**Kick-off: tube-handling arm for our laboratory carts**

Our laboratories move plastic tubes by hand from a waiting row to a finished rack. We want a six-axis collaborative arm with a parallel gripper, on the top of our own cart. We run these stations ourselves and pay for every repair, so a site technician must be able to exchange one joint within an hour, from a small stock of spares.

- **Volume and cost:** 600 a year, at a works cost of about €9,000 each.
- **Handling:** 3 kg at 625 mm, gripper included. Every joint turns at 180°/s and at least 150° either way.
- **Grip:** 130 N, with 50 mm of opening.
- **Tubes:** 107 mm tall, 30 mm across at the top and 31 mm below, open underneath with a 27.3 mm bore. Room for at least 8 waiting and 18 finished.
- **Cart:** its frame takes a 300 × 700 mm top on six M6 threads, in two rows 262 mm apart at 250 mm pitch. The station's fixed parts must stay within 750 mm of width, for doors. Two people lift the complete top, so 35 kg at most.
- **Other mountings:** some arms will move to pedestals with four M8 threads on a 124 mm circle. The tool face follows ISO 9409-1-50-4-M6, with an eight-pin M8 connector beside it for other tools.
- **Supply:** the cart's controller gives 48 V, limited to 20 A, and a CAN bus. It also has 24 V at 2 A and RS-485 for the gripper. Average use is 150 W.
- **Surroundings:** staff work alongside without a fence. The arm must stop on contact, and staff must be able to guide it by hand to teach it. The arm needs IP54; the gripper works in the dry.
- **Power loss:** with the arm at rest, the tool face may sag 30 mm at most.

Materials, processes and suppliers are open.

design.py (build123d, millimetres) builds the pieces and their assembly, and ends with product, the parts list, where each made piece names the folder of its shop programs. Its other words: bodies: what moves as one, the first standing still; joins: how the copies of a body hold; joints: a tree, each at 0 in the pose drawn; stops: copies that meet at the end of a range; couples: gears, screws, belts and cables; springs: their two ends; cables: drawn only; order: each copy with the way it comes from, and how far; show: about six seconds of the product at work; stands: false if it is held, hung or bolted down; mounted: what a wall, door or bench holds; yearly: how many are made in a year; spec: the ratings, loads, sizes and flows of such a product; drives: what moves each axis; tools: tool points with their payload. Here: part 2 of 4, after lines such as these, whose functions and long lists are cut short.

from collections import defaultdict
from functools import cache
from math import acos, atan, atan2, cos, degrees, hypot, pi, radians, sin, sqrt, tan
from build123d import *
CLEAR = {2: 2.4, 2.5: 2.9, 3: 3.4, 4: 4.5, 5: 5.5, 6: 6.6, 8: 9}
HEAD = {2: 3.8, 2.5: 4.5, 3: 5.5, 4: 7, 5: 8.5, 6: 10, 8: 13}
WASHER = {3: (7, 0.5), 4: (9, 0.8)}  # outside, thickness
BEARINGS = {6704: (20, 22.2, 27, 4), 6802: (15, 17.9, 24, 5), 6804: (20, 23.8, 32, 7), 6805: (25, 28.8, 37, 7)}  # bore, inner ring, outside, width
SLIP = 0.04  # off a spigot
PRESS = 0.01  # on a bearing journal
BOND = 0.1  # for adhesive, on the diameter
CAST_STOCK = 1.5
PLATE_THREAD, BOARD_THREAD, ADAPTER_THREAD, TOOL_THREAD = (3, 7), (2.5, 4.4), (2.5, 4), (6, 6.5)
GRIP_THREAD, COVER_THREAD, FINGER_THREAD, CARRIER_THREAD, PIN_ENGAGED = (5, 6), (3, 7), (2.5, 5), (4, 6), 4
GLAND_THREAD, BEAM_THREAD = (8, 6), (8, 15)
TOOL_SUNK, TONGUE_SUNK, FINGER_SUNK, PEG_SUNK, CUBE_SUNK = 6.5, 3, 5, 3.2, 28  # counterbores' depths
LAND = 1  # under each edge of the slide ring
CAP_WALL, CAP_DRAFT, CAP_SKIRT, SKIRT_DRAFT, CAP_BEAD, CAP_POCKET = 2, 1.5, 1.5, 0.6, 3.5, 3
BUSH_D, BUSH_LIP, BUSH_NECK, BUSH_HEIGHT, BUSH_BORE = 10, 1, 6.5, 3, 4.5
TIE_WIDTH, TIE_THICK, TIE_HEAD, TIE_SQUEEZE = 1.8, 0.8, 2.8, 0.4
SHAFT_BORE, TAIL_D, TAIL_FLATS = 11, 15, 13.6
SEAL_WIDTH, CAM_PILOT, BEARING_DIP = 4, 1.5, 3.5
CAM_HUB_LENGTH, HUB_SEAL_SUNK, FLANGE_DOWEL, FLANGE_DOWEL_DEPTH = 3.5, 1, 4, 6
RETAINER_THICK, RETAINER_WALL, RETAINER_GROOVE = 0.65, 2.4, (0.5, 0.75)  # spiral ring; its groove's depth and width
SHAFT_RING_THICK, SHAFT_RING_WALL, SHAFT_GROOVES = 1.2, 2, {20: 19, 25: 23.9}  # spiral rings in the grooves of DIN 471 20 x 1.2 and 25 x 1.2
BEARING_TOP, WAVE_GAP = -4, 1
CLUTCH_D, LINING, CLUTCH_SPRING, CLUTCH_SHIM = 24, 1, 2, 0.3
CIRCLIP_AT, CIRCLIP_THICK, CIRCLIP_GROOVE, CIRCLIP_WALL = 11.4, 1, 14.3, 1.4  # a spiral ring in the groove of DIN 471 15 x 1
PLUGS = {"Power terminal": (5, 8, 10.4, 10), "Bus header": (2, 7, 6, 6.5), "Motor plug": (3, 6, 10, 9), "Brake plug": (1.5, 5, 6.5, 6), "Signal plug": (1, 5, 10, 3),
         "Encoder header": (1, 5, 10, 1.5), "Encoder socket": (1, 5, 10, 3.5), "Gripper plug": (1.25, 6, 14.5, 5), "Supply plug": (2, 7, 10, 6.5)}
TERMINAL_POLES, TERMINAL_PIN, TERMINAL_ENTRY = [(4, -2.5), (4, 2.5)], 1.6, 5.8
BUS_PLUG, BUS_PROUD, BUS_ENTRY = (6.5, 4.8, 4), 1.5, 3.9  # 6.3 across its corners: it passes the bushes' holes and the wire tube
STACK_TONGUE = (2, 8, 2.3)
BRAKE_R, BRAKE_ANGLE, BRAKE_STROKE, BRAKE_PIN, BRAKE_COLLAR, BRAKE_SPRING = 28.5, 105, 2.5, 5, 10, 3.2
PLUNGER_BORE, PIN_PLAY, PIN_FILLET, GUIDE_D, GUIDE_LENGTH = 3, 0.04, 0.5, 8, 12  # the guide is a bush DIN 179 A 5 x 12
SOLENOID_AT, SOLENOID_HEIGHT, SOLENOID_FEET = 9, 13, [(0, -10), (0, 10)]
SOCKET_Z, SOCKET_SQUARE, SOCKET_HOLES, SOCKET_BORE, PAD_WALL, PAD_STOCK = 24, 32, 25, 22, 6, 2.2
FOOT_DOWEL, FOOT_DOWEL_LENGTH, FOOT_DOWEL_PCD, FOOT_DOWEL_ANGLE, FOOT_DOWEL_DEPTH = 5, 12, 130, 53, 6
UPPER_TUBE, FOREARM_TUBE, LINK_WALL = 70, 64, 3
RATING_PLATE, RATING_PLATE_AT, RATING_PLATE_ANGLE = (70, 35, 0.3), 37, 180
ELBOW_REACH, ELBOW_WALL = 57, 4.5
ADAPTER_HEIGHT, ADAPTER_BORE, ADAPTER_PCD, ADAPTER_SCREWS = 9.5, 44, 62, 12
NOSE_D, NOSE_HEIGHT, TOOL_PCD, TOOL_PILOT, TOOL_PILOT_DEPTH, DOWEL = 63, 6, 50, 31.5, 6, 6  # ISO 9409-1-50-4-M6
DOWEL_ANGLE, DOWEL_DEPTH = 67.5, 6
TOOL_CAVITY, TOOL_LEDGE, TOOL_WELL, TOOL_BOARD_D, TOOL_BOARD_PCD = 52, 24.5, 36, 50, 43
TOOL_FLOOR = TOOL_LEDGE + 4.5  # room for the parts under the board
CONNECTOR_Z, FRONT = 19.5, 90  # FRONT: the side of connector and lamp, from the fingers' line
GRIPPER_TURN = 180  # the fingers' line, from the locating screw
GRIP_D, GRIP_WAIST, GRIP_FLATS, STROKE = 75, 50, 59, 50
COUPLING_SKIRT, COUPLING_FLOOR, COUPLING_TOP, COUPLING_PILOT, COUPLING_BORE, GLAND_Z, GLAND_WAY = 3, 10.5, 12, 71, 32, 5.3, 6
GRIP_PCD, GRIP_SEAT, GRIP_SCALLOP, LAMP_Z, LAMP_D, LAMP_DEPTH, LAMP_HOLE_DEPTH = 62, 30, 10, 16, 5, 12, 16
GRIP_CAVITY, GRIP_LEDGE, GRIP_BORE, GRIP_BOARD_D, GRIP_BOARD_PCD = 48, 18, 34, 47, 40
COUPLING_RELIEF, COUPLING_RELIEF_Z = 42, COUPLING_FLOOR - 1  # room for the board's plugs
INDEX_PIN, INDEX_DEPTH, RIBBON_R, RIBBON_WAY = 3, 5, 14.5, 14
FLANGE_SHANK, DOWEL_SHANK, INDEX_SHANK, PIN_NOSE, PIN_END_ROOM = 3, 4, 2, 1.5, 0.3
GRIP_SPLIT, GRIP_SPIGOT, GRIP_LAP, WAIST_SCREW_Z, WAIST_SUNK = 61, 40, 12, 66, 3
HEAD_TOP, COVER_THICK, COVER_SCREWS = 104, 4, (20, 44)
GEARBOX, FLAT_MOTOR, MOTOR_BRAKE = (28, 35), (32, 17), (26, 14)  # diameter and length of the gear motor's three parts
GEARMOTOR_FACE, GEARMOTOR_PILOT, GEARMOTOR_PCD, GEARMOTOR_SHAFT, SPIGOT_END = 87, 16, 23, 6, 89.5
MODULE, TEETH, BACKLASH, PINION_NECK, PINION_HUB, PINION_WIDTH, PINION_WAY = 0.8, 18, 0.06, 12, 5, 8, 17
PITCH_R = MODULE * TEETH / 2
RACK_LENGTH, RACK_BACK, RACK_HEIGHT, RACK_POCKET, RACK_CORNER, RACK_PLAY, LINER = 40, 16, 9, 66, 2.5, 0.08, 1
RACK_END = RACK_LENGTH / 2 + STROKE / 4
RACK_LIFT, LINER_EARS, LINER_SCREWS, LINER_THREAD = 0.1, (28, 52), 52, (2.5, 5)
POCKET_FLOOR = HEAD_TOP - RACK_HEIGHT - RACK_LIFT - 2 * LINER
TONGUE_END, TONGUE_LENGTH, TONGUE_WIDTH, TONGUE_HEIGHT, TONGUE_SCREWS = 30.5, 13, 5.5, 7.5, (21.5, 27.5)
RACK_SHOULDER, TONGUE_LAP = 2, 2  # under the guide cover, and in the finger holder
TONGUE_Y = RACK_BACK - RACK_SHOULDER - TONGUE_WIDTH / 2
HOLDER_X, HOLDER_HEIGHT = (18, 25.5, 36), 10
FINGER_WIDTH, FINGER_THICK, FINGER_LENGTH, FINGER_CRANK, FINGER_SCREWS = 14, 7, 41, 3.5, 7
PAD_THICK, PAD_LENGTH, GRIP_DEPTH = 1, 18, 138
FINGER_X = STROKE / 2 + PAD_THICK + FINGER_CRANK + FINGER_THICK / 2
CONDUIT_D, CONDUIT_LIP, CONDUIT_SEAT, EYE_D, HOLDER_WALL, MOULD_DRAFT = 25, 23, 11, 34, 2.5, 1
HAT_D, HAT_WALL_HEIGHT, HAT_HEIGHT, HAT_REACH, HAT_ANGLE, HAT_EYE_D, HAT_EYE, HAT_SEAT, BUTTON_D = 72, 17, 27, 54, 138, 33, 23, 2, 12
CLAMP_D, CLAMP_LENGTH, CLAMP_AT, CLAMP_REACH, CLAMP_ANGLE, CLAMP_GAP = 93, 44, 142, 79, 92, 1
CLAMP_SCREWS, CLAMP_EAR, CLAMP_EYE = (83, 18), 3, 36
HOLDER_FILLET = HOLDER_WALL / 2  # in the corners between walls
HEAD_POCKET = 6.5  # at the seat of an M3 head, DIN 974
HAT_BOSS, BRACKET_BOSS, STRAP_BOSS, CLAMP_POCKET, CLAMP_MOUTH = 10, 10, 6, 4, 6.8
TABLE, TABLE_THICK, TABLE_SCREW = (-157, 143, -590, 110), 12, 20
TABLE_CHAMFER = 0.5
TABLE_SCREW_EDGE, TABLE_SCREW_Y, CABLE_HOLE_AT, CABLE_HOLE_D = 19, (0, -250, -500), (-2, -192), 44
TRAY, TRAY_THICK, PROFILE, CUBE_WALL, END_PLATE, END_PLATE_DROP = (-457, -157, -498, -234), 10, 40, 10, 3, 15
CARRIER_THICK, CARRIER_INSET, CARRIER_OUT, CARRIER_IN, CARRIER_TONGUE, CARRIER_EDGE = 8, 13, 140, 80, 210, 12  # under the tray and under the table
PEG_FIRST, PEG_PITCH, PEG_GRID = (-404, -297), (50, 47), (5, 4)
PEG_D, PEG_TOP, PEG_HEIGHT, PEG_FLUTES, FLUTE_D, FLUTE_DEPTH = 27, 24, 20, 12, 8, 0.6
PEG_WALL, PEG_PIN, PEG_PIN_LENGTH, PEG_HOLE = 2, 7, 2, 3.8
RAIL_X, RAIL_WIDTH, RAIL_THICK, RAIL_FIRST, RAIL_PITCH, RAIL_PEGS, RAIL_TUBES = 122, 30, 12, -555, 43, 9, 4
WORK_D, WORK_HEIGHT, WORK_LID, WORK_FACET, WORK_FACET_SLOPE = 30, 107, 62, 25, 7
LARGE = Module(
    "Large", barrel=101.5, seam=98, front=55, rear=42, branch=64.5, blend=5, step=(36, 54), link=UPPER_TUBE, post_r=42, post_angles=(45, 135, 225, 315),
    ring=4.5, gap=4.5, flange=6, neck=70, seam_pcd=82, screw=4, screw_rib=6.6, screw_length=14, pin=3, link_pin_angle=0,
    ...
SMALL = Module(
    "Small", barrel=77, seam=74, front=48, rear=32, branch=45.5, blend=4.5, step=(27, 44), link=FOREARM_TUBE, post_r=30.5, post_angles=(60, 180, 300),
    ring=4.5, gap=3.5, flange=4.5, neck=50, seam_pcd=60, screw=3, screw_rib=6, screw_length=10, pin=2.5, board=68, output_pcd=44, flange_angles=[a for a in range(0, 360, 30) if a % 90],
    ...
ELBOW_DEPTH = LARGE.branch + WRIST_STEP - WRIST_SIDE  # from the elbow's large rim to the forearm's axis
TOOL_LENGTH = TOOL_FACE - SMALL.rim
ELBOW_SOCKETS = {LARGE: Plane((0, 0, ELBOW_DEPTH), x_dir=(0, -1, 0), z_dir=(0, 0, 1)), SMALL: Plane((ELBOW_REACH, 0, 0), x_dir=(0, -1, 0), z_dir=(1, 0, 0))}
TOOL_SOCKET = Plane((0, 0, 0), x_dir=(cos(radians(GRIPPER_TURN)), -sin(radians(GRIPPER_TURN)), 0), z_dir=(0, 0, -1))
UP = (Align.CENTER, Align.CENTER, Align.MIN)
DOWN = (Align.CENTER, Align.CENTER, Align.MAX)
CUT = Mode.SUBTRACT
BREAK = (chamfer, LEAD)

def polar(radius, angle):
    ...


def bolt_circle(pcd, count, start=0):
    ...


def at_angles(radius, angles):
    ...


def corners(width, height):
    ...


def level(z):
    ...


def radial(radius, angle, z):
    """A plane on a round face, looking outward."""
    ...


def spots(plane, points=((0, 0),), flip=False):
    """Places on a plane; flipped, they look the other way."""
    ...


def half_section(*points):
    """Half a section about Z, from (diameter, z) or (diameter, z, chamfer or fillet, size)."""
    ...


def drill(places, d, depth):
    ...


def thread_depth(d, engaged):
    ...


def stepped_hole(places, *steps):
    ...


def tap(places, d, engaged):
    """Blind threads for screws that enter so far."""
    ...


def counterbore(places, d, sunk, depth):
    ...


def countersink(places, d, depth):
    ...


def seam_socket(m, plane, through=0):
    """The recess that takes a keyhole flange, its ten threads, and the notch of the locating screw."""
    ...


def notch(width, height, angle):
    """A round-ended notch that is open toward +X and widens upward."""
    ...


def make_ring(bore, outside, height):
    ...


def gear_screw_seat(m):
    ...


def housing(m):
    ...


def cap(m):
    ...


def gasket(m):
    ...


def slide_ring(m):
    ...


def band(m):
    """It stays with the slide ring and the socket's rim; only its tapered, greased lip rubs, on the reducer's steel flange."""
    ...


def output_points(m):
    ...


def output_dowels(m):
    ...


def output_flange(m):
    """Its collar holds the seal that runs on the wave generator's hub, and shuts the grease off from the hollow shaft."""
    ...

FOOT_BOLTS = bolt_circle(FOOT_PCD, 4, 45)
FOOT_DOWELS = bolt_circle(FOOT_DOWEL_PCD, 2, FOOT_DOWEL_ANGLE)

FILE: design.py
@cache
def elbow_body(inset):
    """A quarter bend that narrows from the large seam to the small one."""
    centres = []
    with BuildPart() as body:
        for angle in range(0, 91, 15):
            c, s = polar(1, angle)
            inner, outer = (Vector(ELBOW_REACH - (ELBOW_REACH - side * LARGE.seam / 2) * c, 0, ELBOW_DEPTH - (ELBOW_DEPTH - side * SMALL.seam / 2) * s) for side in (1, -1))
            centres.append((inner + outer) / 2)
            with BuildSketch(Plane(centres[-1], x_dir=inner - outer, z_dir=(inner - outer).cross(Vector(0, 1, 0)))):
                Circle((inner - outer).length / 2 - inset)
        sweep(path=Edge.make_three_point_arc(*centres[::3]), multisection=True)
    return body.part


def elbow_throat(m):
    return m.seam_pcd - 3 * m.screw - 2


@cache
def elbow_core():
    # The sand core, with a print at each end
    with BuildPart() as core:
        add(elbow_body(ELBOW_WALL))
        for m, plane in ELBOW_SOCKETS.items():
            split(bisect_by=plane.offset(-m.screw_length - m.screw + 0.5), keep=Keep.BOTTOM)
        fillet(core.faces().filter_by(GeomType.PLANE).edges(), 2)
        for m, plane in ELBOW_SOCKETS.items():
            throat, mouth, floor, deep = elbow_throat(m), m.seam - 8, CAST_STOCK - m.recess, m.screw_length + m.screw
            revolve(plane * half_section((0, -deep), (throat, -deep), (throat, floor), (mouth, floor, fillet, 1.5), (mouth, 20), (0, 20)), Axis(plane.origin, plane.z_dir))
    return core.part


def make_elbow():
    with BuildPart() as part:
        add(elbow_body(0))
        add(elbow_core(), mode=CUT)
        for m, plane in ELBOW_SOCKETS.items():
            seam_socket(m, plane)
    return part.part


# ---- Tool end: z runs from the last seam to the tool face, x along the fingers' line
ADAPTER_POINTS = bolt_circle(ADAPTER_PCD, ADAPTER_SCREWS, 15 - GRIPPER_TURN)
TOOL_POINTS = bolt_circle(TOOL_PCD, 4, DOWEL_ANGLE + 45)
DOWEL_POINT = [polar(TOOL_PCD / 2, DOWEL_ANGLE)]


def make_adapter_ring():
    with BuildPart() as part:
        revolve(half_section(
            (SMALL.seam, 0, *BREAK), (SMALL.seam, ADAPTER_HEIGHT, *BREAK), (TOOL_CAVITY - SLIP, ADAPTER_HEIGHT), (TOOL_CAVITY - SLIP, ADAPTER_HEIGHT + 1.5, *BREAK),
            (ADAPTER_BORE, ADAPTER_HEIGHT + 1.5, *BREAK), (ADAPTER_BORE, 0)))
        seam_socket(SMALL, TOOL_SOCKET, through=ADAPTER_HEIGHT)
        countersink(spots(level(SMALL.recess), ADAPTER_POINTS, flip=True), 2.5, ADAPTER_HEIGHT)
    return part.part


def make_tool_end_body():
    shoulder, pilot = TOOL_LENGTH - NOSE_HEIGHT, TOOL_LENGTH - TOOL_PILOT_DEPTH
    with BuildPart() as part:
        revolve(half_section(
            (SMALL.seam, ADAPTER_HEIGHT, *BREAK), (SMALL.seam, shoulder, fillet, 1), (NOSE_D - 0.02, shoulder), (NOSE_D - 0.02, TOOL_LENGTH, chamfer, 0.5),
            (TOOL_PILOT, TOOL_LENGTH, chamfer, 0.5), (TOOL_PILOT, pilot), (0, pilot), (0, TOOL_FLOOR), (TOOL_WELL, TOOL_FLOOR), (TOOL_WELL, TOOL_LEDGE),
            (TOOL_CAVITY, TOOL_LEDGE), (TOOL_CAVITY, ADAPTER_HEIGHT, *BREAK)))
        tap(spots(level(TOOL_LENGTH), TOOL_POINTS), *TOOL_THREAD)
        drill(spots(level(TOOL_LENGTH), DOWEL_POINT), DOWEL, DOWEL_DEPTH)
        drill(spots(level(TOOL_LENGTH), DOWEL_POINT), DOWEL - 0.2, DOWEL_DEPTH + 1)
        tap(spots(level(ADAPTER_HEIGHT), ADAPTER_POINTS, flip=True), *ADAPTER_THREAD)
        tap(spots(level(TOOL_LEDGE), bolt_circle(TOOL_BOARD_PCD, 2), flip=True), *BOARD_THREAD)
        drill(spots(radial(SMALL.seam / 2, FRONT, CONNECTOR_Z)), 8, 14)
    return part.part


# ---- Gripper: z runs from the tool face to the finger tips
GRIP_POINTS = bolt_circle(GRIP_PCD, 4, 45)
INDEX_POINT = [(-GRIP_PCD / 2, 0)]
GEARMOTOR_POINTS = bolt_circle(GEARMOTOR_PCD, 4)
GLAND_PLACE = spots(radial(GRIP_D / 2, 0, GLAND_Z))
TONGUE_POINTS = [(x, TONGUE_Y) for x in TONGUE_SCREWS]


def make_gripper_coupling():
    with BuildPart() as part:
        revolve(half_section(
            (GRIP_D, -COUPLING_SKIRT, chamfer, 0.5), (GRIP_D, COUPLING_TOP, *BREAK), (COUPLING_PILOT, COUPLING_TOP, *BREAK), (COUPLING_PILOT, COUPLING_FLOOR),
            (COUPLING_RELIEF, COUPLING_FLOOR, *BREAK), (COUPLING_RELIEF, COUPLING_RELIEF_Z),
            (COUPLING_BORE, COUPLING_RELIEF_Z, chamfer, 0.5), (COUPLING_BORE, 0), (NOSE_D + 0.03, 0), (NOSE_D + 0.03, -COUPLING_SKIRT, *BREAK)))  # 63 F8 for ISO 9409-1-50-4-M6
        counterbore(spots(level(COUPLING_FLOOR), TOOL_POINTS), 6, TOOL_SUNK, COUPLING_FLOOR)
        drill(spots(level(COUPLING_FLOOR), DOWEL_POINT), DOWEL_SHANK, COUPLING_FLOOR)
        tap(spots(level(COUPLING_FLOOR), GRIP_POINTS), *GRIP_THREAD)
        stepped_hole(spots(level(COUPLING_FLOOR), INDEX_POINT), (INDEX_SHANK, INDEX_DEPTH), (INDEX_SHANK - 0.2, INDEX_DEPTH + 1))
        tap(GLAND_PLACE, *GLAND_THREAD)
        drill(GLAND_PLACE, GLAND_WAY, GRIP_D / 2)
    return part.part


def make_gripper_base():
    """Holds all that has a wire: the gear motor hangs from the end of its spigot, and the board lies behind it."""
    lap, neck, sleeve, motor = GRIP_SPLIT + GRIP_LAP, GRIP_SPIGOT - 1, GEARBOX[0] + 1, GEARMOTOR_FACE - GEARBOX[1] + 1
    with BuildPart() as part:
        revolve(half_section(
            (COUPLING_PILOT - SLIP, COUPLING_FLOOR, *BREAK), (COUPLING_PILOT - SLIP, COUPLING_TOP + 0.1), (GRIP_D, COUPLING_TOP + 0.1, *BREAK), (GRIP_D, 33, fillet, 14),
            (GRIP_WAIST, 51, fillet, 22), (GRIP_WAIST, GRIP_SPLIT), (GRIP_SPIGOT - SLIP, GRIP_SPLIT), (GRIP_SPIGOT - SLIP, lap), (neck, lap + 1), (neck, SPIGOT_END, chamfer, 0.5),
            (GEARMOTOR_PILOT, SPIGOT_END), (GEARMOTOR_PILOT, GEARMOTOR_FACE), (sleeve, GEARMOTOR_FACE), (sleeve, motor, chamfer, 1), (GRIP_BORE, motor),
            (GRIP_BORE, GRIP_LEDGE, *BREAK), (GRIP_CAVITY, GRIP_LEDGE), (GRIP_CAVITY, COUPLING_FLOOR, *BREAK)))
        with Locations((0, 0, GRIP_SEAT)), PolarLocations(GRIP_PCD / 2, 4, 45):
            add(notch(GRIP_SCALLOP, GRIP_SPLIT - GRIP_SEAT, 0), mode=CUT)
        drill(spots(level(GRIP_SEAT), GRIP_POINTS), CLEAR[5], GRIP_SEAT)
        countersink(spots(level(SPIGOT_END), GEARMOTOR_POINTS), 2.5, SPIGOT_END - GEARMOTOR_FACE)
        stepped_hole(spots(level(COUPLING_FLOOR), INDEX_POINT, flip=True), (INDEX_PIN, INDEX_DEPTH), (INDEX_PIN - 0.2, INDEX_DEPTH + 1))
        tap(spots(level(GRIP_LEDGE), bolt_circle(GRIP_BOARD_PCD, 2), flip=True), *BOARD_THREAD)
        drill(spots(radial(GRIP_D / 2, FRONT, LAMP_Z)), LAMP_D, LAMP_HOLE_DEPTH)
        drill([radial(GRIP_SPIGOT / 2, angle, WAIST_SCREW_Z).location for angle in (FRONT, -FRONT)], 3, 7)
    return part.part


def rack_pocket(inset=0):
    with BuildSketch() as pocket:
        RectangleRounded(RACK_POCKET - 2 * inset, 2 * (RACK_BACK + RACK_PLAY - inset), RACK_CORNER)
    return pocket.sketch


def liner_ears(inset=0):
    with BuildSketch() as ears:
        RectangleRounded(*(size - 2 * inset for size in LINER_EARS), RACK_CORNER)
    return ears.sketch


def make_gripper_head():
    with BuildPart() as part:
        revolve(half_section(
            (GRIP_WAIST, GRIP_SPLIT), (GRIP_WAIST, 72, fillet, 8), (GRIP_D, 88, fillet, 18), (GRIP_D, HEAD_TOP), (PINION_WAY, HEAD_TOP), (PINION_WAY, SPIGOT_END + 0.3, *BREAK),
            (GRIP_SPIGOT, SPIGOT_END + 0.3), (GRIP_SPIGOT, GRIP_SPLIT, *BREAK)))
        Box(2 * GRIP_D, GRIP_FLATS, 2 * HEAD_TOP, align=UP, mode=Mode.INTERSECT)
        extrude(level(POCKET_FLOOR) * rack_pocket(), HEAD_TOP - POCKET_FLOOR, mode=CUT)
        extrude(level(HEAD_TOP) * liner_ears(), -LINER, mode=CUT)
        tap(spots(level(HEAD_TOP - LINER), corners(*COVER_SCREWS)), *COVER_THREAD)
        tap(spots(level(POCKET_FLOOR), bolt_circle(LINER_SCREWS, 2)), *LINER_THREAD)
        counterbore([radial(GRIP_WAIST / 2 + 1, angle, WAIST_SCREW_Z).location for angle in (FRONT, -FRONT)], 3, WAIST_SUNK + 1, 8)
    return part.part


def cover_slots(wider=0):
    with BuildSketch() as slots:
        with PolarLocations(0, 2), Locations((TONGUE_END - TONGUE_LENGTH / 2 - STROKE / 4, TONGUE_Y)):
            RectangleRounded(TONGUE_LENGTH + STROKE / 2 + RACK_PLAY + wider, TONGUE_WIDTH + 2 * RACK_PLAY + wider, 2)
    return slots.sketch


def make_guide_cover():
    with BuildPart() as part:
        with BuildSketch():
            Circle(GRIP_D / 2)
            Rectangle(2 * GRIP_D, GRIP_FLATS, mode=Mode.INTERSECT)
        extrude(amount=COVER_THICK)
        extrude(cover_slots(), COVER_THICK, mode=CUT)
        countersink(spots(level(COVER_THICK), corners(*COVER_SCREWS)), 3, COVER_THICK)
    return part.part


# The racks slide between two bronze liners; guides and teeth are packed with PTFE grease. Both liners are screwed down dry, on faces milled in one set-up:
# that step (0.02), the floor's strip (0.03) and the ground rack (0.01) leave 0.04 to 0.16 of play.
def make_floor_liner():
    with BuildPart() as part:
        extrude(rack_pocket(inset=0.2), LINER)
        drill(spots(level(LINER)), PINION_WAY, LINER)
        drill(spots(level(LINER), bolt_circle(LINER_SCREWS, 2)), CLEAR[2.5], LINER)
    return part.part


def make_cover_liner():
    with BuildPart() as part:
        extrude(rack_pocket(inset=0.2), LINER)
        extrude(liner_ears(inset=0.2), LINER)
        extrude(cover_slots(wider=0.5), LINER, mode=CUT)
        drill(spots(level(LINER), corners(*COVER_SCREWS)), CLEAR[3], LINER)
    return part.part


def pinion_blank():
    outside = 2 * (PITCH_R + MODULE)
    with BuildPart() as blank:
        revolve(half_section(
            (PINION_NECK, -PINION_HUB, *BREAK), (PINION_NECK, 0), (outside, 0), (outside, PINION_WIDTH, *BREAK), (GEARMOTOR_SHAFT, PINION_WIDTH), (GEARMOTOR_SHAFT, -PINION_HUB)))
    return blank.part


def make_pinion():
    base = PITCH_R * cos(radians(20))

    def flank(r, side):
        roll = sqrt(max(r * r / base / base - 1, 0))
        half = (pi * MODULE / 2 + BACKLASH) / (2 * PITCH_R) - (tan(radians(20)) - radians(20)) + roll - atan(roll)
        return polar(r, side * degrees(half))

    root, tip = PITCH_R - 1.25 * MODULE, PITCH_R + 1.25 * MODULE
    with BuildSketch() as gap:
        with BuildLine():
            for side in (1, -1):
                Line(flank(root, side), flank(base, side))
                ThreePointArc(flank(base, side), flank(PITCH_R + 0.1, side), flank(tip, side))
            Line(flank(root, 1), flank(root, -1))
            Line(flank(tip, 1), flank(tip, -1))
        make_face()
    with BuildPart() as part:
        add(pinion_blank())
        with BuildSketch():
            with PolarLocations(0, TEETH, 180 / TEETH):
                add(gap.sketch)
        extrude(amount=PINION_WIDTH, mode=CUT)
        drill(spots(radial(PINION_NECK / 2, 0, -PINION_HUB / 2)), 3, PINION_NECK / 2)
    return part.part


def tongue():
    with BuildSketch() as outline:
        with Locations((TONGUE_END - TONGUE_LENGTH / 2, TONGUE_Y)):
            RectangleRounded(TONGUE_LENGTH, TONGUE_WIDTH, 2)
    return outline.sketch


def rack_outline():
    with BuildSketch() as outline:
        with Locations((RACK_END, RACK_BACK)):
            Rectangle(RACK_LENGTH, RACK_BACK - PITCH_R + MODULE, align=Align.MAX)
        fillet(outline.vertices().group_by(Axis.Y)[-1], RACK_CORNER)
    return outline.sketch


def make_rack():
    tip, root = PITCH_R - MODULE, PITCH_R + 1.25 * MODULE
    wide, narrow = ((pi * MODULE / 2 + BACKLASH) / 2 + (PITCH_R - y) * tan(radians(20)) for y in (tip, root))
    with BuildPart() as part:
        with BuildSketch():
            add(rack_outline())
            with Locations(*[((k + 0.5) * pi * MODULE, 0) for k in range(-3, 13)]):
                Polygon((-wide, tip), (wide, tip), (narrow, root), (-narrow, root), align=None, mode=CUT)
        extrude(amount=RACK_HEIGHT)
        extrude(level(RACK_HEIGHT) * tongue(), TONGUE_HEIGHT)
        tap(spots(level(RACK_HEIGHT + TONGUE_HEIGHT), TONGUE_POINTS), *FINGER_THREAD)
    return part.part


FINGER_POINTS = [(FINGER_X - 0.5, side * FINGER_SCREWS / 2) for side in (1, -1)]


def holder_outline():
    with BuildSketch() as outline:
        (arm, inner, outer), half, back = HOLDER_X, FINGER_WIDTH / 2, RACK_BACK + 0.5
        Polygon((inner, -half), (outer, -half), (outer, back), (arm, back), (arm, half + 0.5), (inner, half + 0.5), align=None)
        fillet(outline.vertices(), 2.3)
    return outline.sketch


def tongue_seat():
    """Open at the inner end; its sides take the twist of the grip."""
    with BuildSketch() as outline:
        with Locations((TONGUE_END + 0.5, TONGUE_Y)):
            RectangleRounded(TONGUE_LENGTH + 4, TONGUE_WIDTH + 0.1, 2, align=(Align.MAX, Align.CENTER))
    return outline.sketch


def make_finger_holder():
    with BuildPart() as part:
        extrude(holder_outline(), HOLDER_HEIGHT)
        extrude(tongue_seat(), TONGUE_LAP, mode=CUT)
        counterbore(spots(level(HOLDER_HEIGHT), TONGUE_POINTS), 2.5, TONGUE_SUNK, HOLDER_HEIGHT)
        counterbore(spots(Plane.XY, FINGER_POINTS, flip=True), 2.5, FINGER_SUNK, HOLDER_HEIGHT)
    return part.part


def finger_outline():
    """Seen from the side: x outward from the middle of the root, y toward the tip."""
    half = FINGER_THICK / 2
    with BuildSketch() as outline:
        Polygon((-half, 0), (half, 0), (half, 7), (half - FINGER_CRANK, 18), (half - FINGER_CRANK, FINGER_LENGTH - 4), (1 - FINGER_CRANK, FINGER_LENGTH),
                (-half - FINGER_CRANK, FINGER_LENGTH), (-half - FINGER_CRANK, 15), (-half, 4), align=None)
        fillet([v for v in outline.vertices() if 0 < v.Y < 20], 8)
        fillet(outline.vertices().group_by(Axis.Y)[-1], 1.5)
    return outline.sketch


def make_finger():
    with BuildPart() as part:
        extrude(finger_outline(), FINGER_WIDTH / 2, both=True)
        tap(spots(Plane.XZ, [(x - FINGER_X, y) for x, y in FINGER_POINTS]), *FINGER_THREAD)
    return part.part


def make_finger_pad():
    with BuildPart() as part:
        with BuildSketch():
            RectangleRounded(PAD_LENGTH, FINGER_WIDTH - 1, 1.5)
        extrude(amount=PAD_THICK)
    return part.part


# ---- Conduit holders
HAT_POSTS = spots(Plane.XY, at_angles(SMALL.post_r, SMALL.post_angles))
HAT_EYE_PLACE = Rot(0, 0, HAT_ANGLE) * Pos(HAT_REACH, 0)


def tapered(d, height, mode=Mode.ADD, angle=MOULD_DRAFT):
    """A moulded boss or hole that narrows away from z = 0, upward or downward; with a negative angle it widens."""
    ends = (d / 2, d / 2 - abs(height) * tan(radians(angle)))
    Cone(*(ends if height > 0 else ends[::-1]), abs(height), align=UP if height > 0 else DOWN, mode=mode)


def hat_neck(inset):
    with BuildPart() as neck:
        extrude(HAT_EYE_PLACE * Pos(-19, 0) * Face.make_rect(18, 20 - 2 * inset), HAT_WALL_HEIGHT - 5 - inset, taper=MOULD_DRAFT)
        fillet(neck.edges().group_by(Axis.Z)[-1].filter_by(HAT_EYE_PLACE.x_axis), HOLDER_FILLET)
    return neck.part


@cache
def hat_outside():
    with BuildPart() as eye:
        revolve(half_section((0, 0), (HAT_EYE_D, 0), (HAT_EYE_D - 0.8, HAT_EYE, fillet, 1.5), (0, HAT_EYE)))
    with BuildPart() as outside:
        revolve(half_section((0, 0), (HAT_D, 0), (HAT_D - 0.6, HAT_WALL_HEIGHT, fillet, 1), (BUTTON_D + 6, HAT_HEIGHT), (0, HAT_HEIGHT)))
        add(hat_neck(0))
        add(HAT_EYE_PLACE * eye.part)
        with Locations(HAT_EYE_PLACE * Pos(0, 0, HAT_EYE)):
            tapered(CONDUIT_D + 0.8, 1 - CONDUIT_SEAT, CUT)
            with Locations((0, 0, 1 - CONDUIT_SEAT)):
                tapered(CONDUIT_D + 0.2, -1, CUT, 40)  # lead-in of the lip that catches in a groove of the conduit
        with Locations(*HAT_POSTS):
            tapered(6.2, -CAP_POCKET - 0.3)
            with Locations((0, 0, HAT_SEAT)):
                tapered(HEAD_POCKET, HAT_HEIGHT, CUT, -MOULD_DRAFT)
    return outside.part


@cache
def hat_room():
    inner, roof, eye, ledge = HAT_D - 2 * HOLDER_WALL, HAT_HEIGHT - HOLDER_WALL, HAT_EYE_D - 2 * HOLDER_WALL, HAT_EYE - CONDUIT_SEAT
    with BuildPart() as under_eye:
        tapered(eye, ledge - 1.2)
        fillet(under_eye.edges().sort_by(Axis.Z)[-1], HOLDER_FILLET)
        tapered(CONDUIT_LIP, ledge)
    with BuildPart() as room:
        revolve(half_section(
            (0, 0), (inner, 0), (inner - 0.6, HAT_WALL_HEIGHT - 2, fillet, 2), (BUTTON_D + 6, roof), (BUTTON_D + 0.3, roof), (BUTTON_D + 0.2, HAT_HEIGHT), (0, HAT_HEIGHT)))
        with PolarLocations(SMALL.post_r, len(HAT_POSTS), SMALL.post_angles[0]):
            add(notch(HAT_BOSS, HAT_HEIGHT, MOULD_DRAFT), mode=CUT)
        fillet([edge for edge in room.edges(Select.NEW) if edge.center().Z > HAT_SEAT], HOLDER_FILLET)
        add(hat_neck(HOLDER_WALL))
        add(HAT_EYE_PLACE * under_eye.part)
        with Locations(*HAT_POSTS), Locations((0, 0, HAT_SEAT)):
            Cylinder(CLEAR[3] / 2, HAT_SEAT + CAP_POCKET + 1, align=DOWN)
    return room.part


def make_wrist_hat():
    """Sits on the last cap under its three screws; carries the button and the conduit's end."""
    with BuildPart() as part:
        add(hat_outside())
        add(hat_room(), mode=CUT)
    return part.part


CLAMP_SPLIT = Plane.YZ.offset(CLAMP_GAP / 2)
CLAMP_POINTS = [(y, z + CLAMP_EYE / 2 + 2) for y, z in corners(*CLAMP_SCREWS)]


def clamp_screw_places(x):
    """On the screws' axes, each with its own X away from the tube."""
    return [Plane((x, y, z), x_dir=(0, y, 0), z_dir=(1, 0, 0)).location for y, z in CLAMP_POINTS]


def drafted_slice(low, high, angle=SKIRT_DRAFT):
    """What lies between two levels at the clamp's split, narrowing toward +X."""
    lean = 2 * CLAMP_D * tan(radians(angle))
    with BuildPart() as wedge:
        with BuildSketch(Plane.XZ):
            Polygon((CLAMP_GAP / 2, low), (2 * CLAMP_D, low + lean), (2 * CLAMP_D, high - lean), (CLAMP_GAP / 2, high), align=None)
        extrude(amount=CLAMP_D, both=True)
    return wedge.part


def clamp_tower(inset, *levels):
    x, y = polar(EYE_D / 2 - inset, 90 - MOULD_DRAFT)
    root = y + 50 * tan(radians(MOULD_DRAFT))
    with BuildPart() as tower:
        with BuildSketch(), Locations((CLAMP_REACH, 0)):
            Circle(EYE_D / 2 - inset)
            Polygon((x, -y), (x, y), (x - 50, root), (x - 50, -root), align=None)
        extrude(amount=CLAMP_LENGTH)
        add(drafted_slice(*levels), mode=Mode.INTERSECT)
        if inset:
            floor, *_, roof = tower.faces().sort_by(Axis.Z)
            fillet(floor.edges() + roof.edges(), HOLDER_FILLET)
    return tower.part


@cache
def clamp_outside(bracket):
    """Half a collar on the +X side; the bracket's has the conduit's tower and the pockets of the screws' heads."""
    with BuildPart() as outside:
        Cylinder(CLAMP_D / 2, CLAMP_LENGTH, align=UP, rotation=(0, 0, 180))
        add(drafted_slice(0, CLAMP_LENGTH), mode=Mode.INTERSECT)
        fillet(outside.edges().filter_by(GeomType.ELLIPSE), 1.5)
        if bracket:
            add(clamp_tower(0, 2, 2 + CLAMP_EYE))
            fillet(outside.edges(Select.NEW).filter_by(Axis.Z), HOLDER_FILLET)
            # Each pocket opens to the side before its wall runs out thin
            with Locations(*clamp_screw_places(CLAMP_EAR)):
                tapered(HEAD_POCKET, CLAMP_POCKET, CUT, -MOULD_DRAFT)
                add(Pos(0, 0, CLAMP_POCKET) * notch(CLAMP_MOUTH, 30, MOULD_DRAFT), mode=CUT)
    return outside.part


def clamp_bore():
    """It opens out for the link's flare."""
    flare, low, high = UPPER_TUBE + 15, -CLAMP_LENGTH, 2 * CLAMP_LENGTH
    with BuildPart() as bore:
        revolve(half_section((0, low), (UPPER_TUBE, low), (UPPER_TUBE, CLAMP_LENGTH - 9), (flare, CLAMP_LENGTH - 4), (flare, high), (0, high)))
    return bore.part


@cache
def clamp_room(bracket):
    """The bore, and the pockets between its ribs; each screw's boss joins the wall over its whole width."""
    middle = CLAMP_EYE / 2 + 2
    pockets = ((HOLDER_WALL, middle - 0.8), (middle + 0.8, CLAMP_LENGTH - HOLDER_WALL))
    with BuildPart() as room:
        for levels in pockets:
            add(drafted_slice(*levels))
        Cylinder(CLAMP_D / 2 - HOLDER_WALL, CLAMP_LENGTH, align=UP, rotation=(0, 0, 180), mode=Mode.INTERSECT)
        with Locations(*clamp_screw_places(CLAMP_GAP / 2)):
            add(notch(BRACKET_BOSS if bracket else STRAP_BOSS, 32, MOULD_DRAFT), mode=CUT)
        fillet([edge for edge in room.faces().filter_by(GeomType.CYLINDER).edges() if edge.center().X > CLAMP_GAP], HOLDER_FILLET)
        if bracket:
            add(clamp_tower(HOLDER_WALL, 2 + HOLDER_WALL, 2 + CLAMP_EYE - HOLDER_WALL))
        add(clamp_bore())
        add(drafted_slice(0, CLAMP_LENGTH), mode=Mode.INTERSECT)
        with Locations(*spots(CLAMP_SPLIT, CLAMP_POINTS)):
            tapered(*((3.3, CLAMP_EAR - CLAMP_GAP / 2) if bracket else (2.3, 15.5)), angle=SKIRT_DRAFT)
    return room.part


def clamp_half(bracket):
    with BuildPart() as part:
        add(clamp_outside(bracket))
        add(clamp_room(bracket), mode=CUT)
        if bracket:
            drill(spots(level(CLAMP_LENGTH), [(CLAMP_REACH, 0)]), CONDUIT_D + 1, CLAMP_LENGTH)
    return part.part


def make_clamp_bracket():
    return clamp_half(bracket=True)

def make_clamp_strap():
    return clamp_half(bracket=False)


# ---- Table top, tray and rail
def slab(left, right, front, back):
    with BuildSketch() as outline:
        with Locations(((left + right) / 2, (front + back) / 2)):
            RectangleRounded(right - left, back - front, 6)
    return outline.sketch


TABLE_POINTS = [(x, y) for x in (TABLE[0] + TABLE_SCREW_EDGE, TABLE[1] - TABLE_SCREW_EDGE) for y in TABLE_SCREW_Y]
TRAY_PEGS = [(PEG_FIRST[0] + i * PEG_PITCH[0], PEG_FIRST[1] - j * PEG_PITCH[1]) for j in range(PEG_GRID[1]) for i in range(PEG_GRID[0])]
TRAY_BEAMS = (TRAY[2] + PROFILE / 2, TRAY[3] - PROFILE / 2)
TRAY_POINTS = [(x, y) for y in TRAY_BEAMS for x in (TRAY[0] + 70, TRAY[1] - 70)] + [(TRAY[1] - PROFILE / 2, y) for y in (TRAY[2] + 52, TRAY[3] - 52)]
TRAY_MIDDLE, TRAY_WIDTH = sum(TRAY_BEAMS) / 2, TRAY[3] - TRAY[2]
CARRIER_POINTS = [(TABLE[0] + x, TRAY_MIDDLE + k * (CARRIER_TONGUE / 2 - CARRIER_EDGE)) for x in (CARRIER_EDGE, CARRIER_IN - CARRIER_EDGE) for k in (-1, 0, 1)]
FRAME_POINTS = [(TRAY[1] - CARRIER_OUT + CARRIER_EDGE, y) for y in TRAY_BEAMS] + TRAY_POINTS[4:]
CUBE_POINTS = [(TRAY[1] - CUBE_WALL, y) for y in TRAY_BEAMS]
RAIL_POINTS = [(RAIL_X, RAIL_FIRST + k * RAIL_PITCH) for k in range(RAIL_PEGS)]
RAIL = (RAIL_X - RAIL_WIDTH / 2, RAIL_X + RAIL_WIDTH / 2, RAIL_FIRST - 23, RAIL_POINTS[-1][1] + 23)
RAIL_SCREWS = [(RAIL_X, RAIL_FIRST + k * RAIL_PITCH) for k in (0.5, RAIL_PEGS - 1.5)]


def table_outline():
    with BuildSketch() as outline:
        add(slab(*TABLE))
        with Locations(CABLE_HOLE_AT):
            Circle(CABLE_HOLE_D / 2, mode=CUT)
    return outline.sketch


def make_table_plate():
    top = level(TABLE_THICK)
    with BuildPart() as part:
        extrude(table_outline(), TABLE_THICK)
        chamfer(part.faces().filter_by(Plane.XY).edges(), TABLE_CHAMFER)
        drill(spots(top, FOOT_BOLTS), 8, TABLE_THICK)
        drill(spots(top, RAIL_SCREWS), 5, TABLE_THICK)
        countersink(spots(top, TABLE_POINTS), 6, TABLE_THICK)
        drill(spots(top, FOOT_DOWELS), FOOT_DOWEL, TABLE_THICK)
        tap(spots(Plane.XY, CARRIER_POINTS, flip=True), *CARRIER_THREAD)
    return part.part


def make_tray_carrier():
    """Screwed under the table's edge; the tray's beams, cross beam and cubes stand on it."""
    with BuildPart() as part:
        with BuildSketch() as outline:
            with Locations((TABLE[0], TRAY_MIDDLE)):
                Rectangle(CARRIER_OUT, TRAY_WIDTH - 2 * CARRIER_INSET, align=(Align.MAX, Align.CENTER))
                Rectangle(CARRIER_IN, CARRIER_TONGUE, align=(Align.MIN, Align.CENTER))
            fillet(outline.vertices(), 5)
        extrude(amount=CARRIER_THICK)
        countersink(spots(Plane.XY, CARRIER_POINTS, flip=True), CARRIER_THREAD[0], CARRIER_THICK)
        countersink(spots(Plane.XY, FRAME_POINTS, flip=True), 5, CARRIER_THICK)
        drill(spots(Plane.XY, CUBE_POINTS, flip=True), 5, CARRIER_THICK)
    return part.part


def make_tray_end_plate():
    with BuildPart() as part:
        with BuildSketch():
            with Locations((0, -END_PLATE_DROP / 2)):
                RectangleRounded(TRAY_WIDTH, PROFILE + END_PLATE_DROP, 2)
            with GridLocations(TRAY_WIDTH - PROFILE, 0, 2, 1):
                Circle(CLEAR[BEAM_THREAD[0]] / 2, mode=CUT)
        extrude(amount=END_PLATE)
    return part.part


def peg_plate(sides, thick, pegs, screws, sunk=0):
    with BuildPart() as part:
        extrude(slab(*sides), thick)
        stepped_hole(spots(level(thick), pegs), (PEG_PIN, PEG_PIN_LENGTH), (PEG_HOLE, thick))
        if sunk:
            drill(spots(Plane.XY, pegs, flip=True), PEG_PIN, sunk)
        countersink(spots(level(thick), screws), 5, thick)
    return part.part


def make_tray():
    return peg_plate(TRAY, TRAY_THICK, TRAY_PEGS, TRAY_POINTS)


def make_peg_rail():
    return peg_plate(RAIL, RAIL_THICK, RAIL_POINTS, RAIL_SCREWS, PEG_SUNK)


def make_peg():
    pin, roof = PEG_PIN - 0.2, PEG_HEIGHT - PEG_WALL
    with BuildPart() as part:
        revolve(half_section(
            (PEG_D, 0), (PEG_TOP, PEG_HEIGHT, fillet, 3), (0, PEG_HEIGHT), (0, roof), (2.4, roof), (2.8, -PEG_PIN_LENGTH), (pin - 0.2, -PEG_PIN_LENGTH), (pin, 0),
            (pin + 0.4, roof), (PEG_TOP - 2 * PEG_WALL + 0.3, roof, fillet, 1), (PEG_D - 2 * PEG_WALL, 0)))
        with PolarLocations((PEG_D + FLUTE_D) / 2 - FLUTE_DEPTH, PEG_FLUTES, 180 / PEG_FLUTES):
            Cylinder(FLUTE_D / 2, 3 * PEG_HEIGHT, rotation=(0, -degrees(atan2(PEG_D - PEG_TOP, 2 * PEG_HEIGHT)), 0), mode=CUT)
    return part.part


# ---- Standard parts
def make_screw(name):
    standard, size = name.split(" M")
    d, length = map(float, size.split()[0].split("x"))
    key, top = {2: 1.5, 2.5: 2, 3: 2.5, 4: 3, 5: 4, 6: 5, 8: 6}[d], 0
    shank = [(0, -length), (d, -length, chamfer, 0.12 * d)]
    with BuildPart() as screw:
        if standard == "ISO4762":
            top = d
            revolve(half_section(*shank, (d, 0), (HEAD[d], 0), (HEAD[d], top, chamfer, 0.1 * d), (0, top)))
        elif standard == "ISO7045":
            top = 0.8 * d
            revolve(half_section(*shank, (d, 0), (2 * d, 0), (2 * d, 0.36 * d), (1.2 * d, top), (0, top)))
            cross_recess(d, top)
        elif standard == "ISO7380":
            key, top = key - 1, 0.55 * d
            revolve(half_section(*shank, (d, 0), (1.75 * d, 0), (1.75 * d, 0.1 * d), (1.35 * d, top, fillet, 0.45 * d), (0, top)))
        elif standard == "ISO10642":
            key = 0.8 * key
            revolve(half_section(*shank, (d, -0.62 * d), (2.24 * d, 0), (0, 0)))
        else:
            key = d / 2
            revolve(half_section(*shank, (d, 0), (0, 0)))
        if standard != "ISO7045":
            extrude(level(top) * hexagon(key), -0.45 * d, mode=CUT)
    return screw.part


def make_coupling_screw(m):
    """A hexagon screw with its captive washer, which bears on z = 0."""
    d, (washer, thick) = m.screw, WASHER[m.screw]
    with BuildPart() as screw:
        revolve(half_section((0, thick - m.screw_length), (d, thick - m.screw_length, chamfer, 0.12 * d), (d, 0), (washer, 0), (washer, thick), (0, thick)))
        extrude(level(thick) * hexagon(HEAD[d]), {3: 2, 4: 2.8}[d])
    return screw.part


def make_cone_point_screw(d, length):
    with BuildPart() as screw:
        revolve(half_section((0, -length), (d, -length, chamfer, 0.38 * d), (d, 0), (0, 0)))
        extrude(hexagon(d / 2), -0.45 * d, mode=CUT)
    return screw.part


def make_tapping_screw(d, length):
    with BuildPart() as screw:
        revolve(half_section((0, -length), (0.2 * d, -length), (d, 0.8 * d - length), (d, 0), (1.9 * d, 0), (1.9 * d, 0.48 * d), (1.3 * d, 0.82 * d), (0, 0.82 * d)))
        cross_recess(d, 0.82 * d)
    return screw.part


def cross_recess(d, top):
    with Locations((0, 0, top)), PolarLocations(0, 2, 0, 180):
        Box(d, 0.2 * d, 0.4 * d, align=DOWN, mode=CUT)


def hexagon(across_flats):
    with BuildSketch() as outline:
        RegularPolygon(across_flats / 2, 6, major_radius=False)
    return outline.sketch


def make_standoff(d, length, stud):
    with BuildPart() as part:
        extrude(hexagon(HEAD[d]), length)
        Cylinder(d / 2, stud, align=DOWN)
        drill(spots(level(length)), d, min(length - 1, 8))
    return part.part


def make_inner_ring(number):
    bore, inner, _, width = BEARINGS[number]
    with BuildPart() as part:
        add(make_ring(bore, inner, width))
        with Locations((0, 0, width / 2)):
            Torus(inner / 2 + 0.6, width / 6 + 0.03, mode=CUT)
    return part.part


def make_outer_ring(number):
    # Its row of balls is one ring
    _, inner, outside, width = BEARINGS[number]
    with BuildPart() as part:
        revolve(half_section((inner + 0.5, 0), (outside, 0, *BREAK), (outside, width, *BREAK), (inner + 0.5, width)))
        with Locations((0, 0, width / 2)):
            Torus(inner / 2 + 0.6, width / 6)
    return part.part


def make_nut(d, across_flats, height):
    with BuildPart() as part:
        extrude(hexagon(across_flats), height)
        drill(spots(level(height)), d, height)
    return part.part


def make_rod(d, length):
    with BuildPart() as part:
        revolve(half_section((0, 0), (d, 0, chamfer, 0.1 * d), (d, length, chamfer, 0.1 * d), (0, length)))
    return part.part


def make_diamond_pin(shank, hole, depth):
    """The round shank, s6 for an H7 hole in aluminium, lies below z = 0. Four flats leave the head two narrow lands toward Y; along X its hole may lie 0.08 off."""
    slip, tight, land, head = hole - SLIP, shank + 2 * PRESS, hole / 4, depth - PIN_END_ROOM
    waist, tip = land / 2 + slip / 2 * tan(radians(30)), slip - 2 * PIN_NOSE * tan(radians(15))
    with BuildPart() as part:
        revolve(half_section((0, 0), (slip, 0), (slip, head - PIN_NOSE), (tip, head), (0, head)))
        with BuildSketch():
            Polygon((waist, 0), (land / 2, slip / 2), (-land / 2, slip / 2), (-waist, 0), (-land / 2, -slip / 2), (land / 2, -slip / 2), align=None)
            Rectangle(land, 2 * hole)
        extrude(amount=head, mode=Mode.INTERSECT)
        revolve(half_section((0, -2 * shank), (tight, -2 * shank, chamfer, 0.1 * shank), (tight, 0), (0, 0)))
    return part.part


def make_o_ring(m):
    with BuildPart() as part:
        Torus((m.race + 3) / 2, 0.5)
    return part.part


def make_shaft_seal(shaft, bore):
    """Open toward the grease at z = 0."""
    lip = shaft - 0.2
    with BuildPart() as part:
        revolve(half_section(
            (bore + 0.2, 0), (bore + 0.2, SEAL_WIDTH), (shaft + 1, SEAL_WIDTH), (lip, 1.5), (lip, 0.8), (shaft + 2.4, 0.4), (shaft + 3, SEAL_WIDTH - 1.2),
            (bore - 2.4, SEAL_WIDTH - 1.2), (bore - 2.4, 0)))
    return part.part


def make_circlip():
    # Its two flat turns are drawn as one
    return make_ring(CIRCLIP_GROOVE, CIRCLIP_GROOVE + 2 * CIRCLIP_WALL, CIRCLIP_THICK)


def make_cable_tie():
    bore = BUSH_NECK - TIE_SQUEEZE
    with BuildPart() as part:
        add(make_ring(bore, bore + 2 * TIE_THICK, TIE_WIDTH))
        with Locations(((bore + TIE_THICK + TIE_HEAD) / 2, 0)):
            Box(TIE_HEAD, TIE_HEAD, TIE_HEAD, align=UP)
    return part.part


def make_rating_plate():
    length, height, thick = RATING_PLATE
    arc = degrees(2 * length / UPPER_TUBE)
    with BuildPart() as part:
        with BuildSketch(Plane.XZ.rotated((0, 0, -arc / 2))), Locations((UPPER_TUBE / 2, 0)):
            Rectangle(thick, height, align=Align.MIN)
        revolve(revolution_arc=arc)
    return part.part


def make_retaining_ring(m):
    # Its two flat turns are drawn as one
    outside = BEARINGS[m.front_bearing][2] + 2 * RETAINER_GROOVE[0]
    return make_ring(outside - 2 * RETAINER_WALL, outside, RETAINER_THICK)


def make_shaft_ring(m):
    # Its two flat turns are drawn as one
    groove = SHAFT_GROOVES[m.journal]
    return make_ring(groove, groove + 2 * SHAFT_RING_WALL, SHAFT_RING_THICK)


def make_brake_guide():
    outside = GUIDE_D + 2 * PRESS
    with BuildPart() as part:
        revolve(half_section((outside, 0, chamfer, 0.5), (outside, GUIDE_LENGTH, *BREAK), (BRAKE_PIN, GUIDE_LENGTH, *BREAK), (BRAKE_PIN, 0)))
    return part.part


def make_brake_spring():
    wire, outside, turns = 0.4, 9.5, 4
    with BuildPart() as part:
        with BuildLine():
            coil = Helix((BRAKE_SPRING - wire) / turns, BRAKE_SPRING - wire, (outside - wire) / 2, center=(0, 0, wire / 2))
        with BuildSketch(Plane(coil @ 0, z_dir=coil % 0)):
            Circle(wire / 2)
        sweep(is_frenet=True)
    return part.part


def make_clutch_spring():
    # Drawn as the room that its waves take
    return make_ring(TAIL_D + 0.2, CLUTCH_D - 2, CLUTCH_SPRING)


def make_wave_washer(m):
    # Drawn as the room that its waves take
    outside = BEARINGS[m.rear_bearing][2]
    return make_ring(outside - 4, outside - 0.2, WAVE_GAP)


# ---- Bought units
def race_z(m):
    return -m.output_face + 2 * m.roller


def make_reducer_case(m):
    """The crossed roller bearing's outer ring, with the hat-shaped flexible spline."""
    face, z, vee = -m.front - m.ring, race_z(m), m.roller / sqrt(2) + 0.05
    cup, back = m.spline - 1.4, m.gear_back
    with BuildPart() as part:
        revolve(half_section(
            (m.pilot - 0.4, face), (m.pilot - 0.4, face + LAND), (m.seam, face + LAND), (m.seam, -m.front - 0.1), (m.gear - SLIP, -m.front - 0.1), (m.gear - SLIP, back, *BREAK),
            (m.race + 4.4, back), (m.race + 4.4, back - 0.8), (m.race + 1.6, back - 0.8), (m.race + 1.6, back), (m.race, back), (m.race, back - 0.5), (cup - 0.8, back - 0.5),
            (cup - 0.8, m.cam_at - 1), (cup, m.cam_at - 1), (cup, back - 1), (m.race + 0.6, back - 1), (m.race + 0.6, z + vee - 0.3), (m.race + 2 * vee, z),
            (m.race + 0.6, z - vee + 0.3), (m.race + 0.6, face)))
        stepped_hole(spots(level(face), at_angles(m.gear_pcd / 2, m.rib_angles), flip=True), (5.9, gear_screw_seat(m) - face), (CLEAR[3], back - face))
    return part.part


def output_engaged(m):
    return m.screw_length - (m.face - m.output_face - m.screw - 0.2)


def make_reducer_output(m):
    """The rigid spline, which is the bearing's inner ring too, with the crossed rollers."""
    face, back = -m.output_face, m.gear_back - 2
    with BuildPart() as part:
        revolve(half_section((m.race + 0.5, face), (m.race + 0.5, back), (m.spline - 1.2, back), (m.spline - 1.2, face + 2), (m.spline, face + 2), (m.spline, face, *BREAK)))
        drill(spots(level(face), output_points(m), flip=True), m.screw, output_engaged(m) + 2)
        if m.dowel_angles:
            drill(spots(level(face), output_dowels(m), flip=True), FLANGE_DOWEL, FLANGE_DOWEL_DEPTH)
        with Locations(*[Rot(0, 0, 15 * k + 7.5) * Pos(m.race / 2, 0, race_z(m)) * Rot(0, 45 + 90 * k, 0) for k in range(24)]):
            Cylinder(m.roller / 2 - 0.05, m.roller - 0.1)
    return part.part


def make_wave_generator(m):
    # The cam in its thin bearing; its 0.3 mm of oval is left out
    outside, back = m.spline - 2.3, m.cam_at + m.cam_width
    heads, nose = m.cam_pcd + HEAD[m.cam_screw] + 0.5, m.cam_at - CAM_HUB_LENGTH
    with BuildPart() as part:
        revolve(half_section(
            (outside - 7, m.cam_at), (outside - 7, m.cam_at + 1.5), (outside - 1.5, m.cam_at + 1.5), (outside - 1.5, m.cam_at), (outside, m.cam_at), (outside, back - 0.5),
            (m.journal + 5, back - 0.5), (m.journal + 1.6, back), (m.journal + 0.02, back), (m.journal + 0.02, m.shaft_at), (SHAFT_BORE, m.shaft_at), (SHAFT_BORE, m.cam_at),
            (heads, m.cam_at), (heads, nose), (m.cam_hub, nose, chamfer, 0.6), (m.cam_hub, m.cam_at)))
        drill(spots(level(m.shaft_at), bolt_circle(m.cam_pcd, 4, 45)), CLEAR[m.cam_screw], m.cam_width)
    return part.part


def make_stator(m):
    bore, yoke = m.air_gap / 2, m.stator / 2 - 2.5
    with BuildPart() as part:
        with BuildSketch(level(m.stack_at)):
            Circle((m.stator - BOND) / 2)
            Circle(yoke, mode=CUT)
            with PolarLocations((bore + yoke) / 2, m.slots):
                Rectangle(yoke - bore + 1, 3)
            Circle(bore, mode=CUT)
        extrude(amount=m.stack)
    return part.part


def make_winding(m):
    """A coil on each tooth, and the ring that connects them."""
    inner, outer = m.air_gap / 2 + 0.8, m.stator / 2 - 3
    with BuildPart() as coil:
        with BuildSketch(radial(inner, 0, m.stack_at + m.stack / 2)):
            RectangleRounded(m.stack + 2 * m.winding - 2, 7, 2.5)
            Rectangle(m.stack, 3, mode=CUT)
        extrude(amount=outer - inner)
    with BuildPart() as part:
        with Locations((0, 0, m.stack_end + m.winding - 1.5)):
            add(make_ring(2 * inner + 2, 2 * outer - 1, 1.5))
        with PolarLocations(0, m.slots):
            add(coil.part)
    return part.part


def make_rotor(m):
    outside = m.air_gap - 1
    with BuildPart() as part:
        with BuildSketch(level(m.stack_at)):
            Circle(outside / 2)
            Circle(m.rotor_bore / 2, mode=CUT)
            with PolarLocations(outside / 2, m.poles):
                Rectangle(4, 1, mode=CUT)
        extrude(amount=m.stack)
    return part.part


def make_solenoid():
    with BuildPart() as part:
        with BuildSketch(Plane.YZ):
            for side in (1, -1):
                with Locations((side * 6.25, SOLENOID_AT / 2 + 1)):
                    Rectangle(1.5, SOLENOID_AT + 2)
                with Locations((side * 9.25, 0.75)):
                    Rectangle(7.5, 1.5)
        extrude(amount=2.5, both=True)
        with Locations((0, 0, SOLENOID_AT + SOLENOID_HEIGHT / 2)):
            Box(10, 14, SOLENOID_HEIGHT)
            Box(10, 11, SOLENOID_HEIGHT - 3, mode=CUT)
            Cylinder(4.8, SOLENOID_HEIGHT - 3)
            Cylinder(3.05, SOLENOID_HEIGHT - 4, mode=CUT)
            Cylinder(2.25, SOLENOID_HEIGHT, mode=CUT)
        drill(spots(level(1.5), SOLENOID_FEET), CLEAR[2.5], 1.5)
    return part.part


def make_plunger():
    """Pulled in, with its clip on the frame. Without power the spring lifts the pin's collar between the star's arms."""
    foot, top = BRAKE_SPRING + 1.6, SOLENOID_AT + SOLENOID_HEIGHT
    core = top - 2 - BRAKE_STROKE
    with BuildPart() as part:
        revolve(half_section(
            (4.4, foot), (4.4, core - 6), (6, core - 6), (6, core), (4.4, core), (4.4, top), (7, top), (7, top + 1), (0, top + 1), (0, foot + 6), (PLUNGER_BORE, foot + 6), (PLUNGER_BORE, foot)))
    return part.part


def plug_body(piece):
    Box(*PLUGS[piece][1:], align=(Align.MIN, Align.CENTER, Align.MIN))


def make_terminal():
    """The wires enter at x = 0."""
    with BuildPart() as part:
        plug_body("Power terminal")
        drill(spots(level(PLUGS["Power terminal"][3]), TERMINAL_POLES), 3.6, 1)
        drill(spots(Plane.YZ, [(y, TERMINAL_ENTRY) for _, y in TERMINAL_POLES], flip=True), 2.8, 2)
    return part.part


def make_plug(piece):
    """A keyed header with its plug latched in."""
    _, length, width, height = PLUGS[piece]
    with BuildPart() as part:
        plug_body(piece)
        with Locations(*[(length / 4, side * width / 2, height) for side in (1, -1)]):
            Box(length / 2, 1.2, 1.2, mode=CUT)
    return part.part


def make_bus_plug():
    """The lead's crimp housing, keyed by a rebate along each upper edge."""
    length, width, height = BUS_PLUG
    with BuildPart() as part, Locations((length / 2 - BUS_PROUD, 0, BUS_ENTRY)):
        Box(length, width, height)
        with Locations(*[(0, side * width / 2, height / 2) for side in (1, -1)]):
            Box(length, 1.6, 1.6, mode=CUT)
    return part.part


def make_bus_header():
    with BuildPart() as part:
        plug_body("Bus header")
        add(make_bus_plug(), mode=CUT)
    return part.part


def make_encoder_header():
    """Its tongue finds the socket under the drive board as that goes down on its standoffs."""
    _, length, _, height = PLUGS["Encoder header"]
    with BuildPart() as part:
        plug_body("Encoder header")
        with Locations((length / 2, 0, height)):
            Box(*STACK_TONGUE, align=UP)
        chamfer(part.edges().group_by(Axis.Z)[-1], 0.6)
    return part.part


def make_encoder_socket():
    _, length, _, height = PLUGS["Encoder socket"]
    with BuildPart() as part:
        plug_body("Encoder socket")
        with Locations((length / 2, 0, height)):
            Box(*STACK_TONGUE, align=DOWN, mode=CUT)
    return part.part


def socket_flange():
    with BuildSketch() as flange:
        RectangleRounded(SOCKET_SQUARE, SOCKET_SQUARE, 2)
        with Locations(*corners(SOCKET_HOLES, SOCKET_HOLES)):
            Circle(CLEAR[3] / 2, mode=CUT)
    return flange.sketch


def make_socket_gasket():
    with BuildPart() as part:
        extrude(socket_flange(), 1)
        drill(spots(level(1)), SOCKET_BORE, 1)
    return part.part


def make_arm_socket():
    with BuildPart() as part:
        extrude(socket_flange(), 2)
        revolve(half_section((0, -12), (SOCKET_BORE - 0.4, -12), (SOCKET_BORE - 0.4, 0), (22, 0), (22, 14), (0, 14)))
    return part.part


def make_arm_plug():
    with BuildPart() as part:
        revolve(half_section((22, 6), (27, 6, chamfer, 1), (27, 22, chamfer, 1), (21, 22), (21, 42), (15, 48), (15, 54), (0, 54), (0, 14), (22, 14)))
    return part.part


def make_tool_connector():
    with BuildPart() as part:
        revolve(half_section((0, -11), (6, -11), (6, -8), (8, -8), (8, 0), (9, 0), (9, 2), (10, 2), (10, 11, chamfer, 0.8), (0, 11)))
        with Locations((0, 0, 2)), PolarLocations(5, 24):
            Box(0.6, 0.6, 9, align=UP, rotation=(0, 0, 45), mode=CUT)
    return part.part


def make_gland():
    with BuildPart() as part:
        revolve(half_section((8, -6), (8, 0), (11, 0), (10, 4), (6, 4), (6, 46), (4, 46), (4, -6)))
    return part.part


def make_button():
    with BuildPart() as part:
        revolve(half_section((0, -14), (BUTTON_D, -14), (BUTTON_D, 0), (BUTTON_D + 2, 0), (BUTTON_D + 2, 1.5), (BUTTON_D - 1, 1.5), (BUTTON_D - 1, 4, fillet, 2), (0, 4)))
    return part.part


def make_gear_motor():
    with BuildPart() as part:
        z = 0
        for d, length in (GEARBOX, FLAT_MOTOR, MOTOR_BRAKE):
            with Locations((0, 0, z)):
                Cylinder(d / 2, length, align=DOWN)
            z -= length
        revolve(half_section((0, 0), (GEARMOTOR_PILOT - SLIP, 0), (GEARMOTOR_PILOT - SLIP, 2, *BREAK), (0, 2)))
        drill(spots(level(2)), GEARMOTOR_SHAFT + SLIP, 12)
        drill(spots(Plane.XY, GEARMOTOR_POINTS), 2.5, 6)
    return part.part


def make_gear_motor_shaft():
    with BuildPart() as part:
        revolve(half_section((0, -10), (GEARMOTOR_SHAFT - SLIP, -10), (GEARMOTOR_SHAFT - SLIP, 15, *BREAK), (0, 15)))
        with Locations((GEARMOTOR_SHAFT / 2 + 0.5, 0, 3)):
            Box(2, GEARMOTOR_SHAFT, 12, align=UP, mode=CUT)
    return part.part


def make_work_tube():
    """Its lid has a slanted flat for the thumb."""
    facet, bore = Plane((0, -WORK_D / 2, WORK_HEIGHT - WORK_FACET), z_dir=(0, *polar(1, 180 - WORK_FACET_SLOPE))), PEG_D + 0.3
    with BuildPart() as hollow:
        Cylinder(bore / 2, WORK_HEIGHT - 2, align=UP)
        split(bisect_by=facet.offset((bore - WORK_D) / 2), keep=Keep.BOTTOM)
    with BuildPart() as part:
        revolve(half_section((0, 0), (WORK_D + 1, 0), (WORK_D + 1, WORK_LID), (WORK_D, WORK_LID), (WORK_D, WORK_HEIGHT), (0, WORK_HEIGHT)))
        split(bisect_by=facet, keep=Keep.BOTTOM)
        fillet(part.edges().group_by(Axis.Z)[-1], 2)
        add(hollow.part, mode=CUT)
    return part.part


def make_profile(length, tapped=False):
    with BuildPart() as part:
        with BuildSketch():
            RectangleRounded(PROFILE, PROFILE, 3)
            Circle(3.4, mode=CUT)
            with PolarLocations(PROFILE / 2, 4):
                Polygon((0, -4), (0, 4), (-4, 4), (-4, 10), (-7, 10), (-12, 5), (-12, -5), (-7, -10), (-4, -10), (-4, -4), align=None, mode=CUT)
        extrude(amount=length)
        if tapped:
            drill(spots(level(length)) + spots(Plane.XY, flip=True), BEAM_THREAD[0], thread_depth(*BEAM_THREAD))
    return part.part


def make_slot_nut():
    with BuildPart() as part:
        Box(13, 13, 5, align=DOWN)
        drill(spots(Plane.XY), 5, 5)
    return part.part


def make_corner_cube():
    with BuildPart() as part:
        with BuildSketch():
            RectangleRounded(PROFILE, PROFILE, 3)
        extrude(amount=-PROFILE)
        counterbore(spots(Plane.XZ.offset(PROFILE / 2), [(0, CUBE_WALL - PROFILE)]), 5, CUBE_SUNK, PROFILE)
        counterbore(spots(level(-PROFILE), flip=True), BEAM_THREAD[0], PROFILE - CUBE_WALL, PROFILE)
    return part.part


# ---- The two sizes of each module piece
def make_large_housing():
    return housing(LARGE)


def make_large_cap():
    return cap(LARGE)


def make_large_cap_gasket():
    return gasket(LARGE)


def make_large_slide_ring():
    return slide_ring(LARGE)


def make_large_band():
    return band(LARGE)


def make_large_output_flange():
    return output_flange(LARGE)
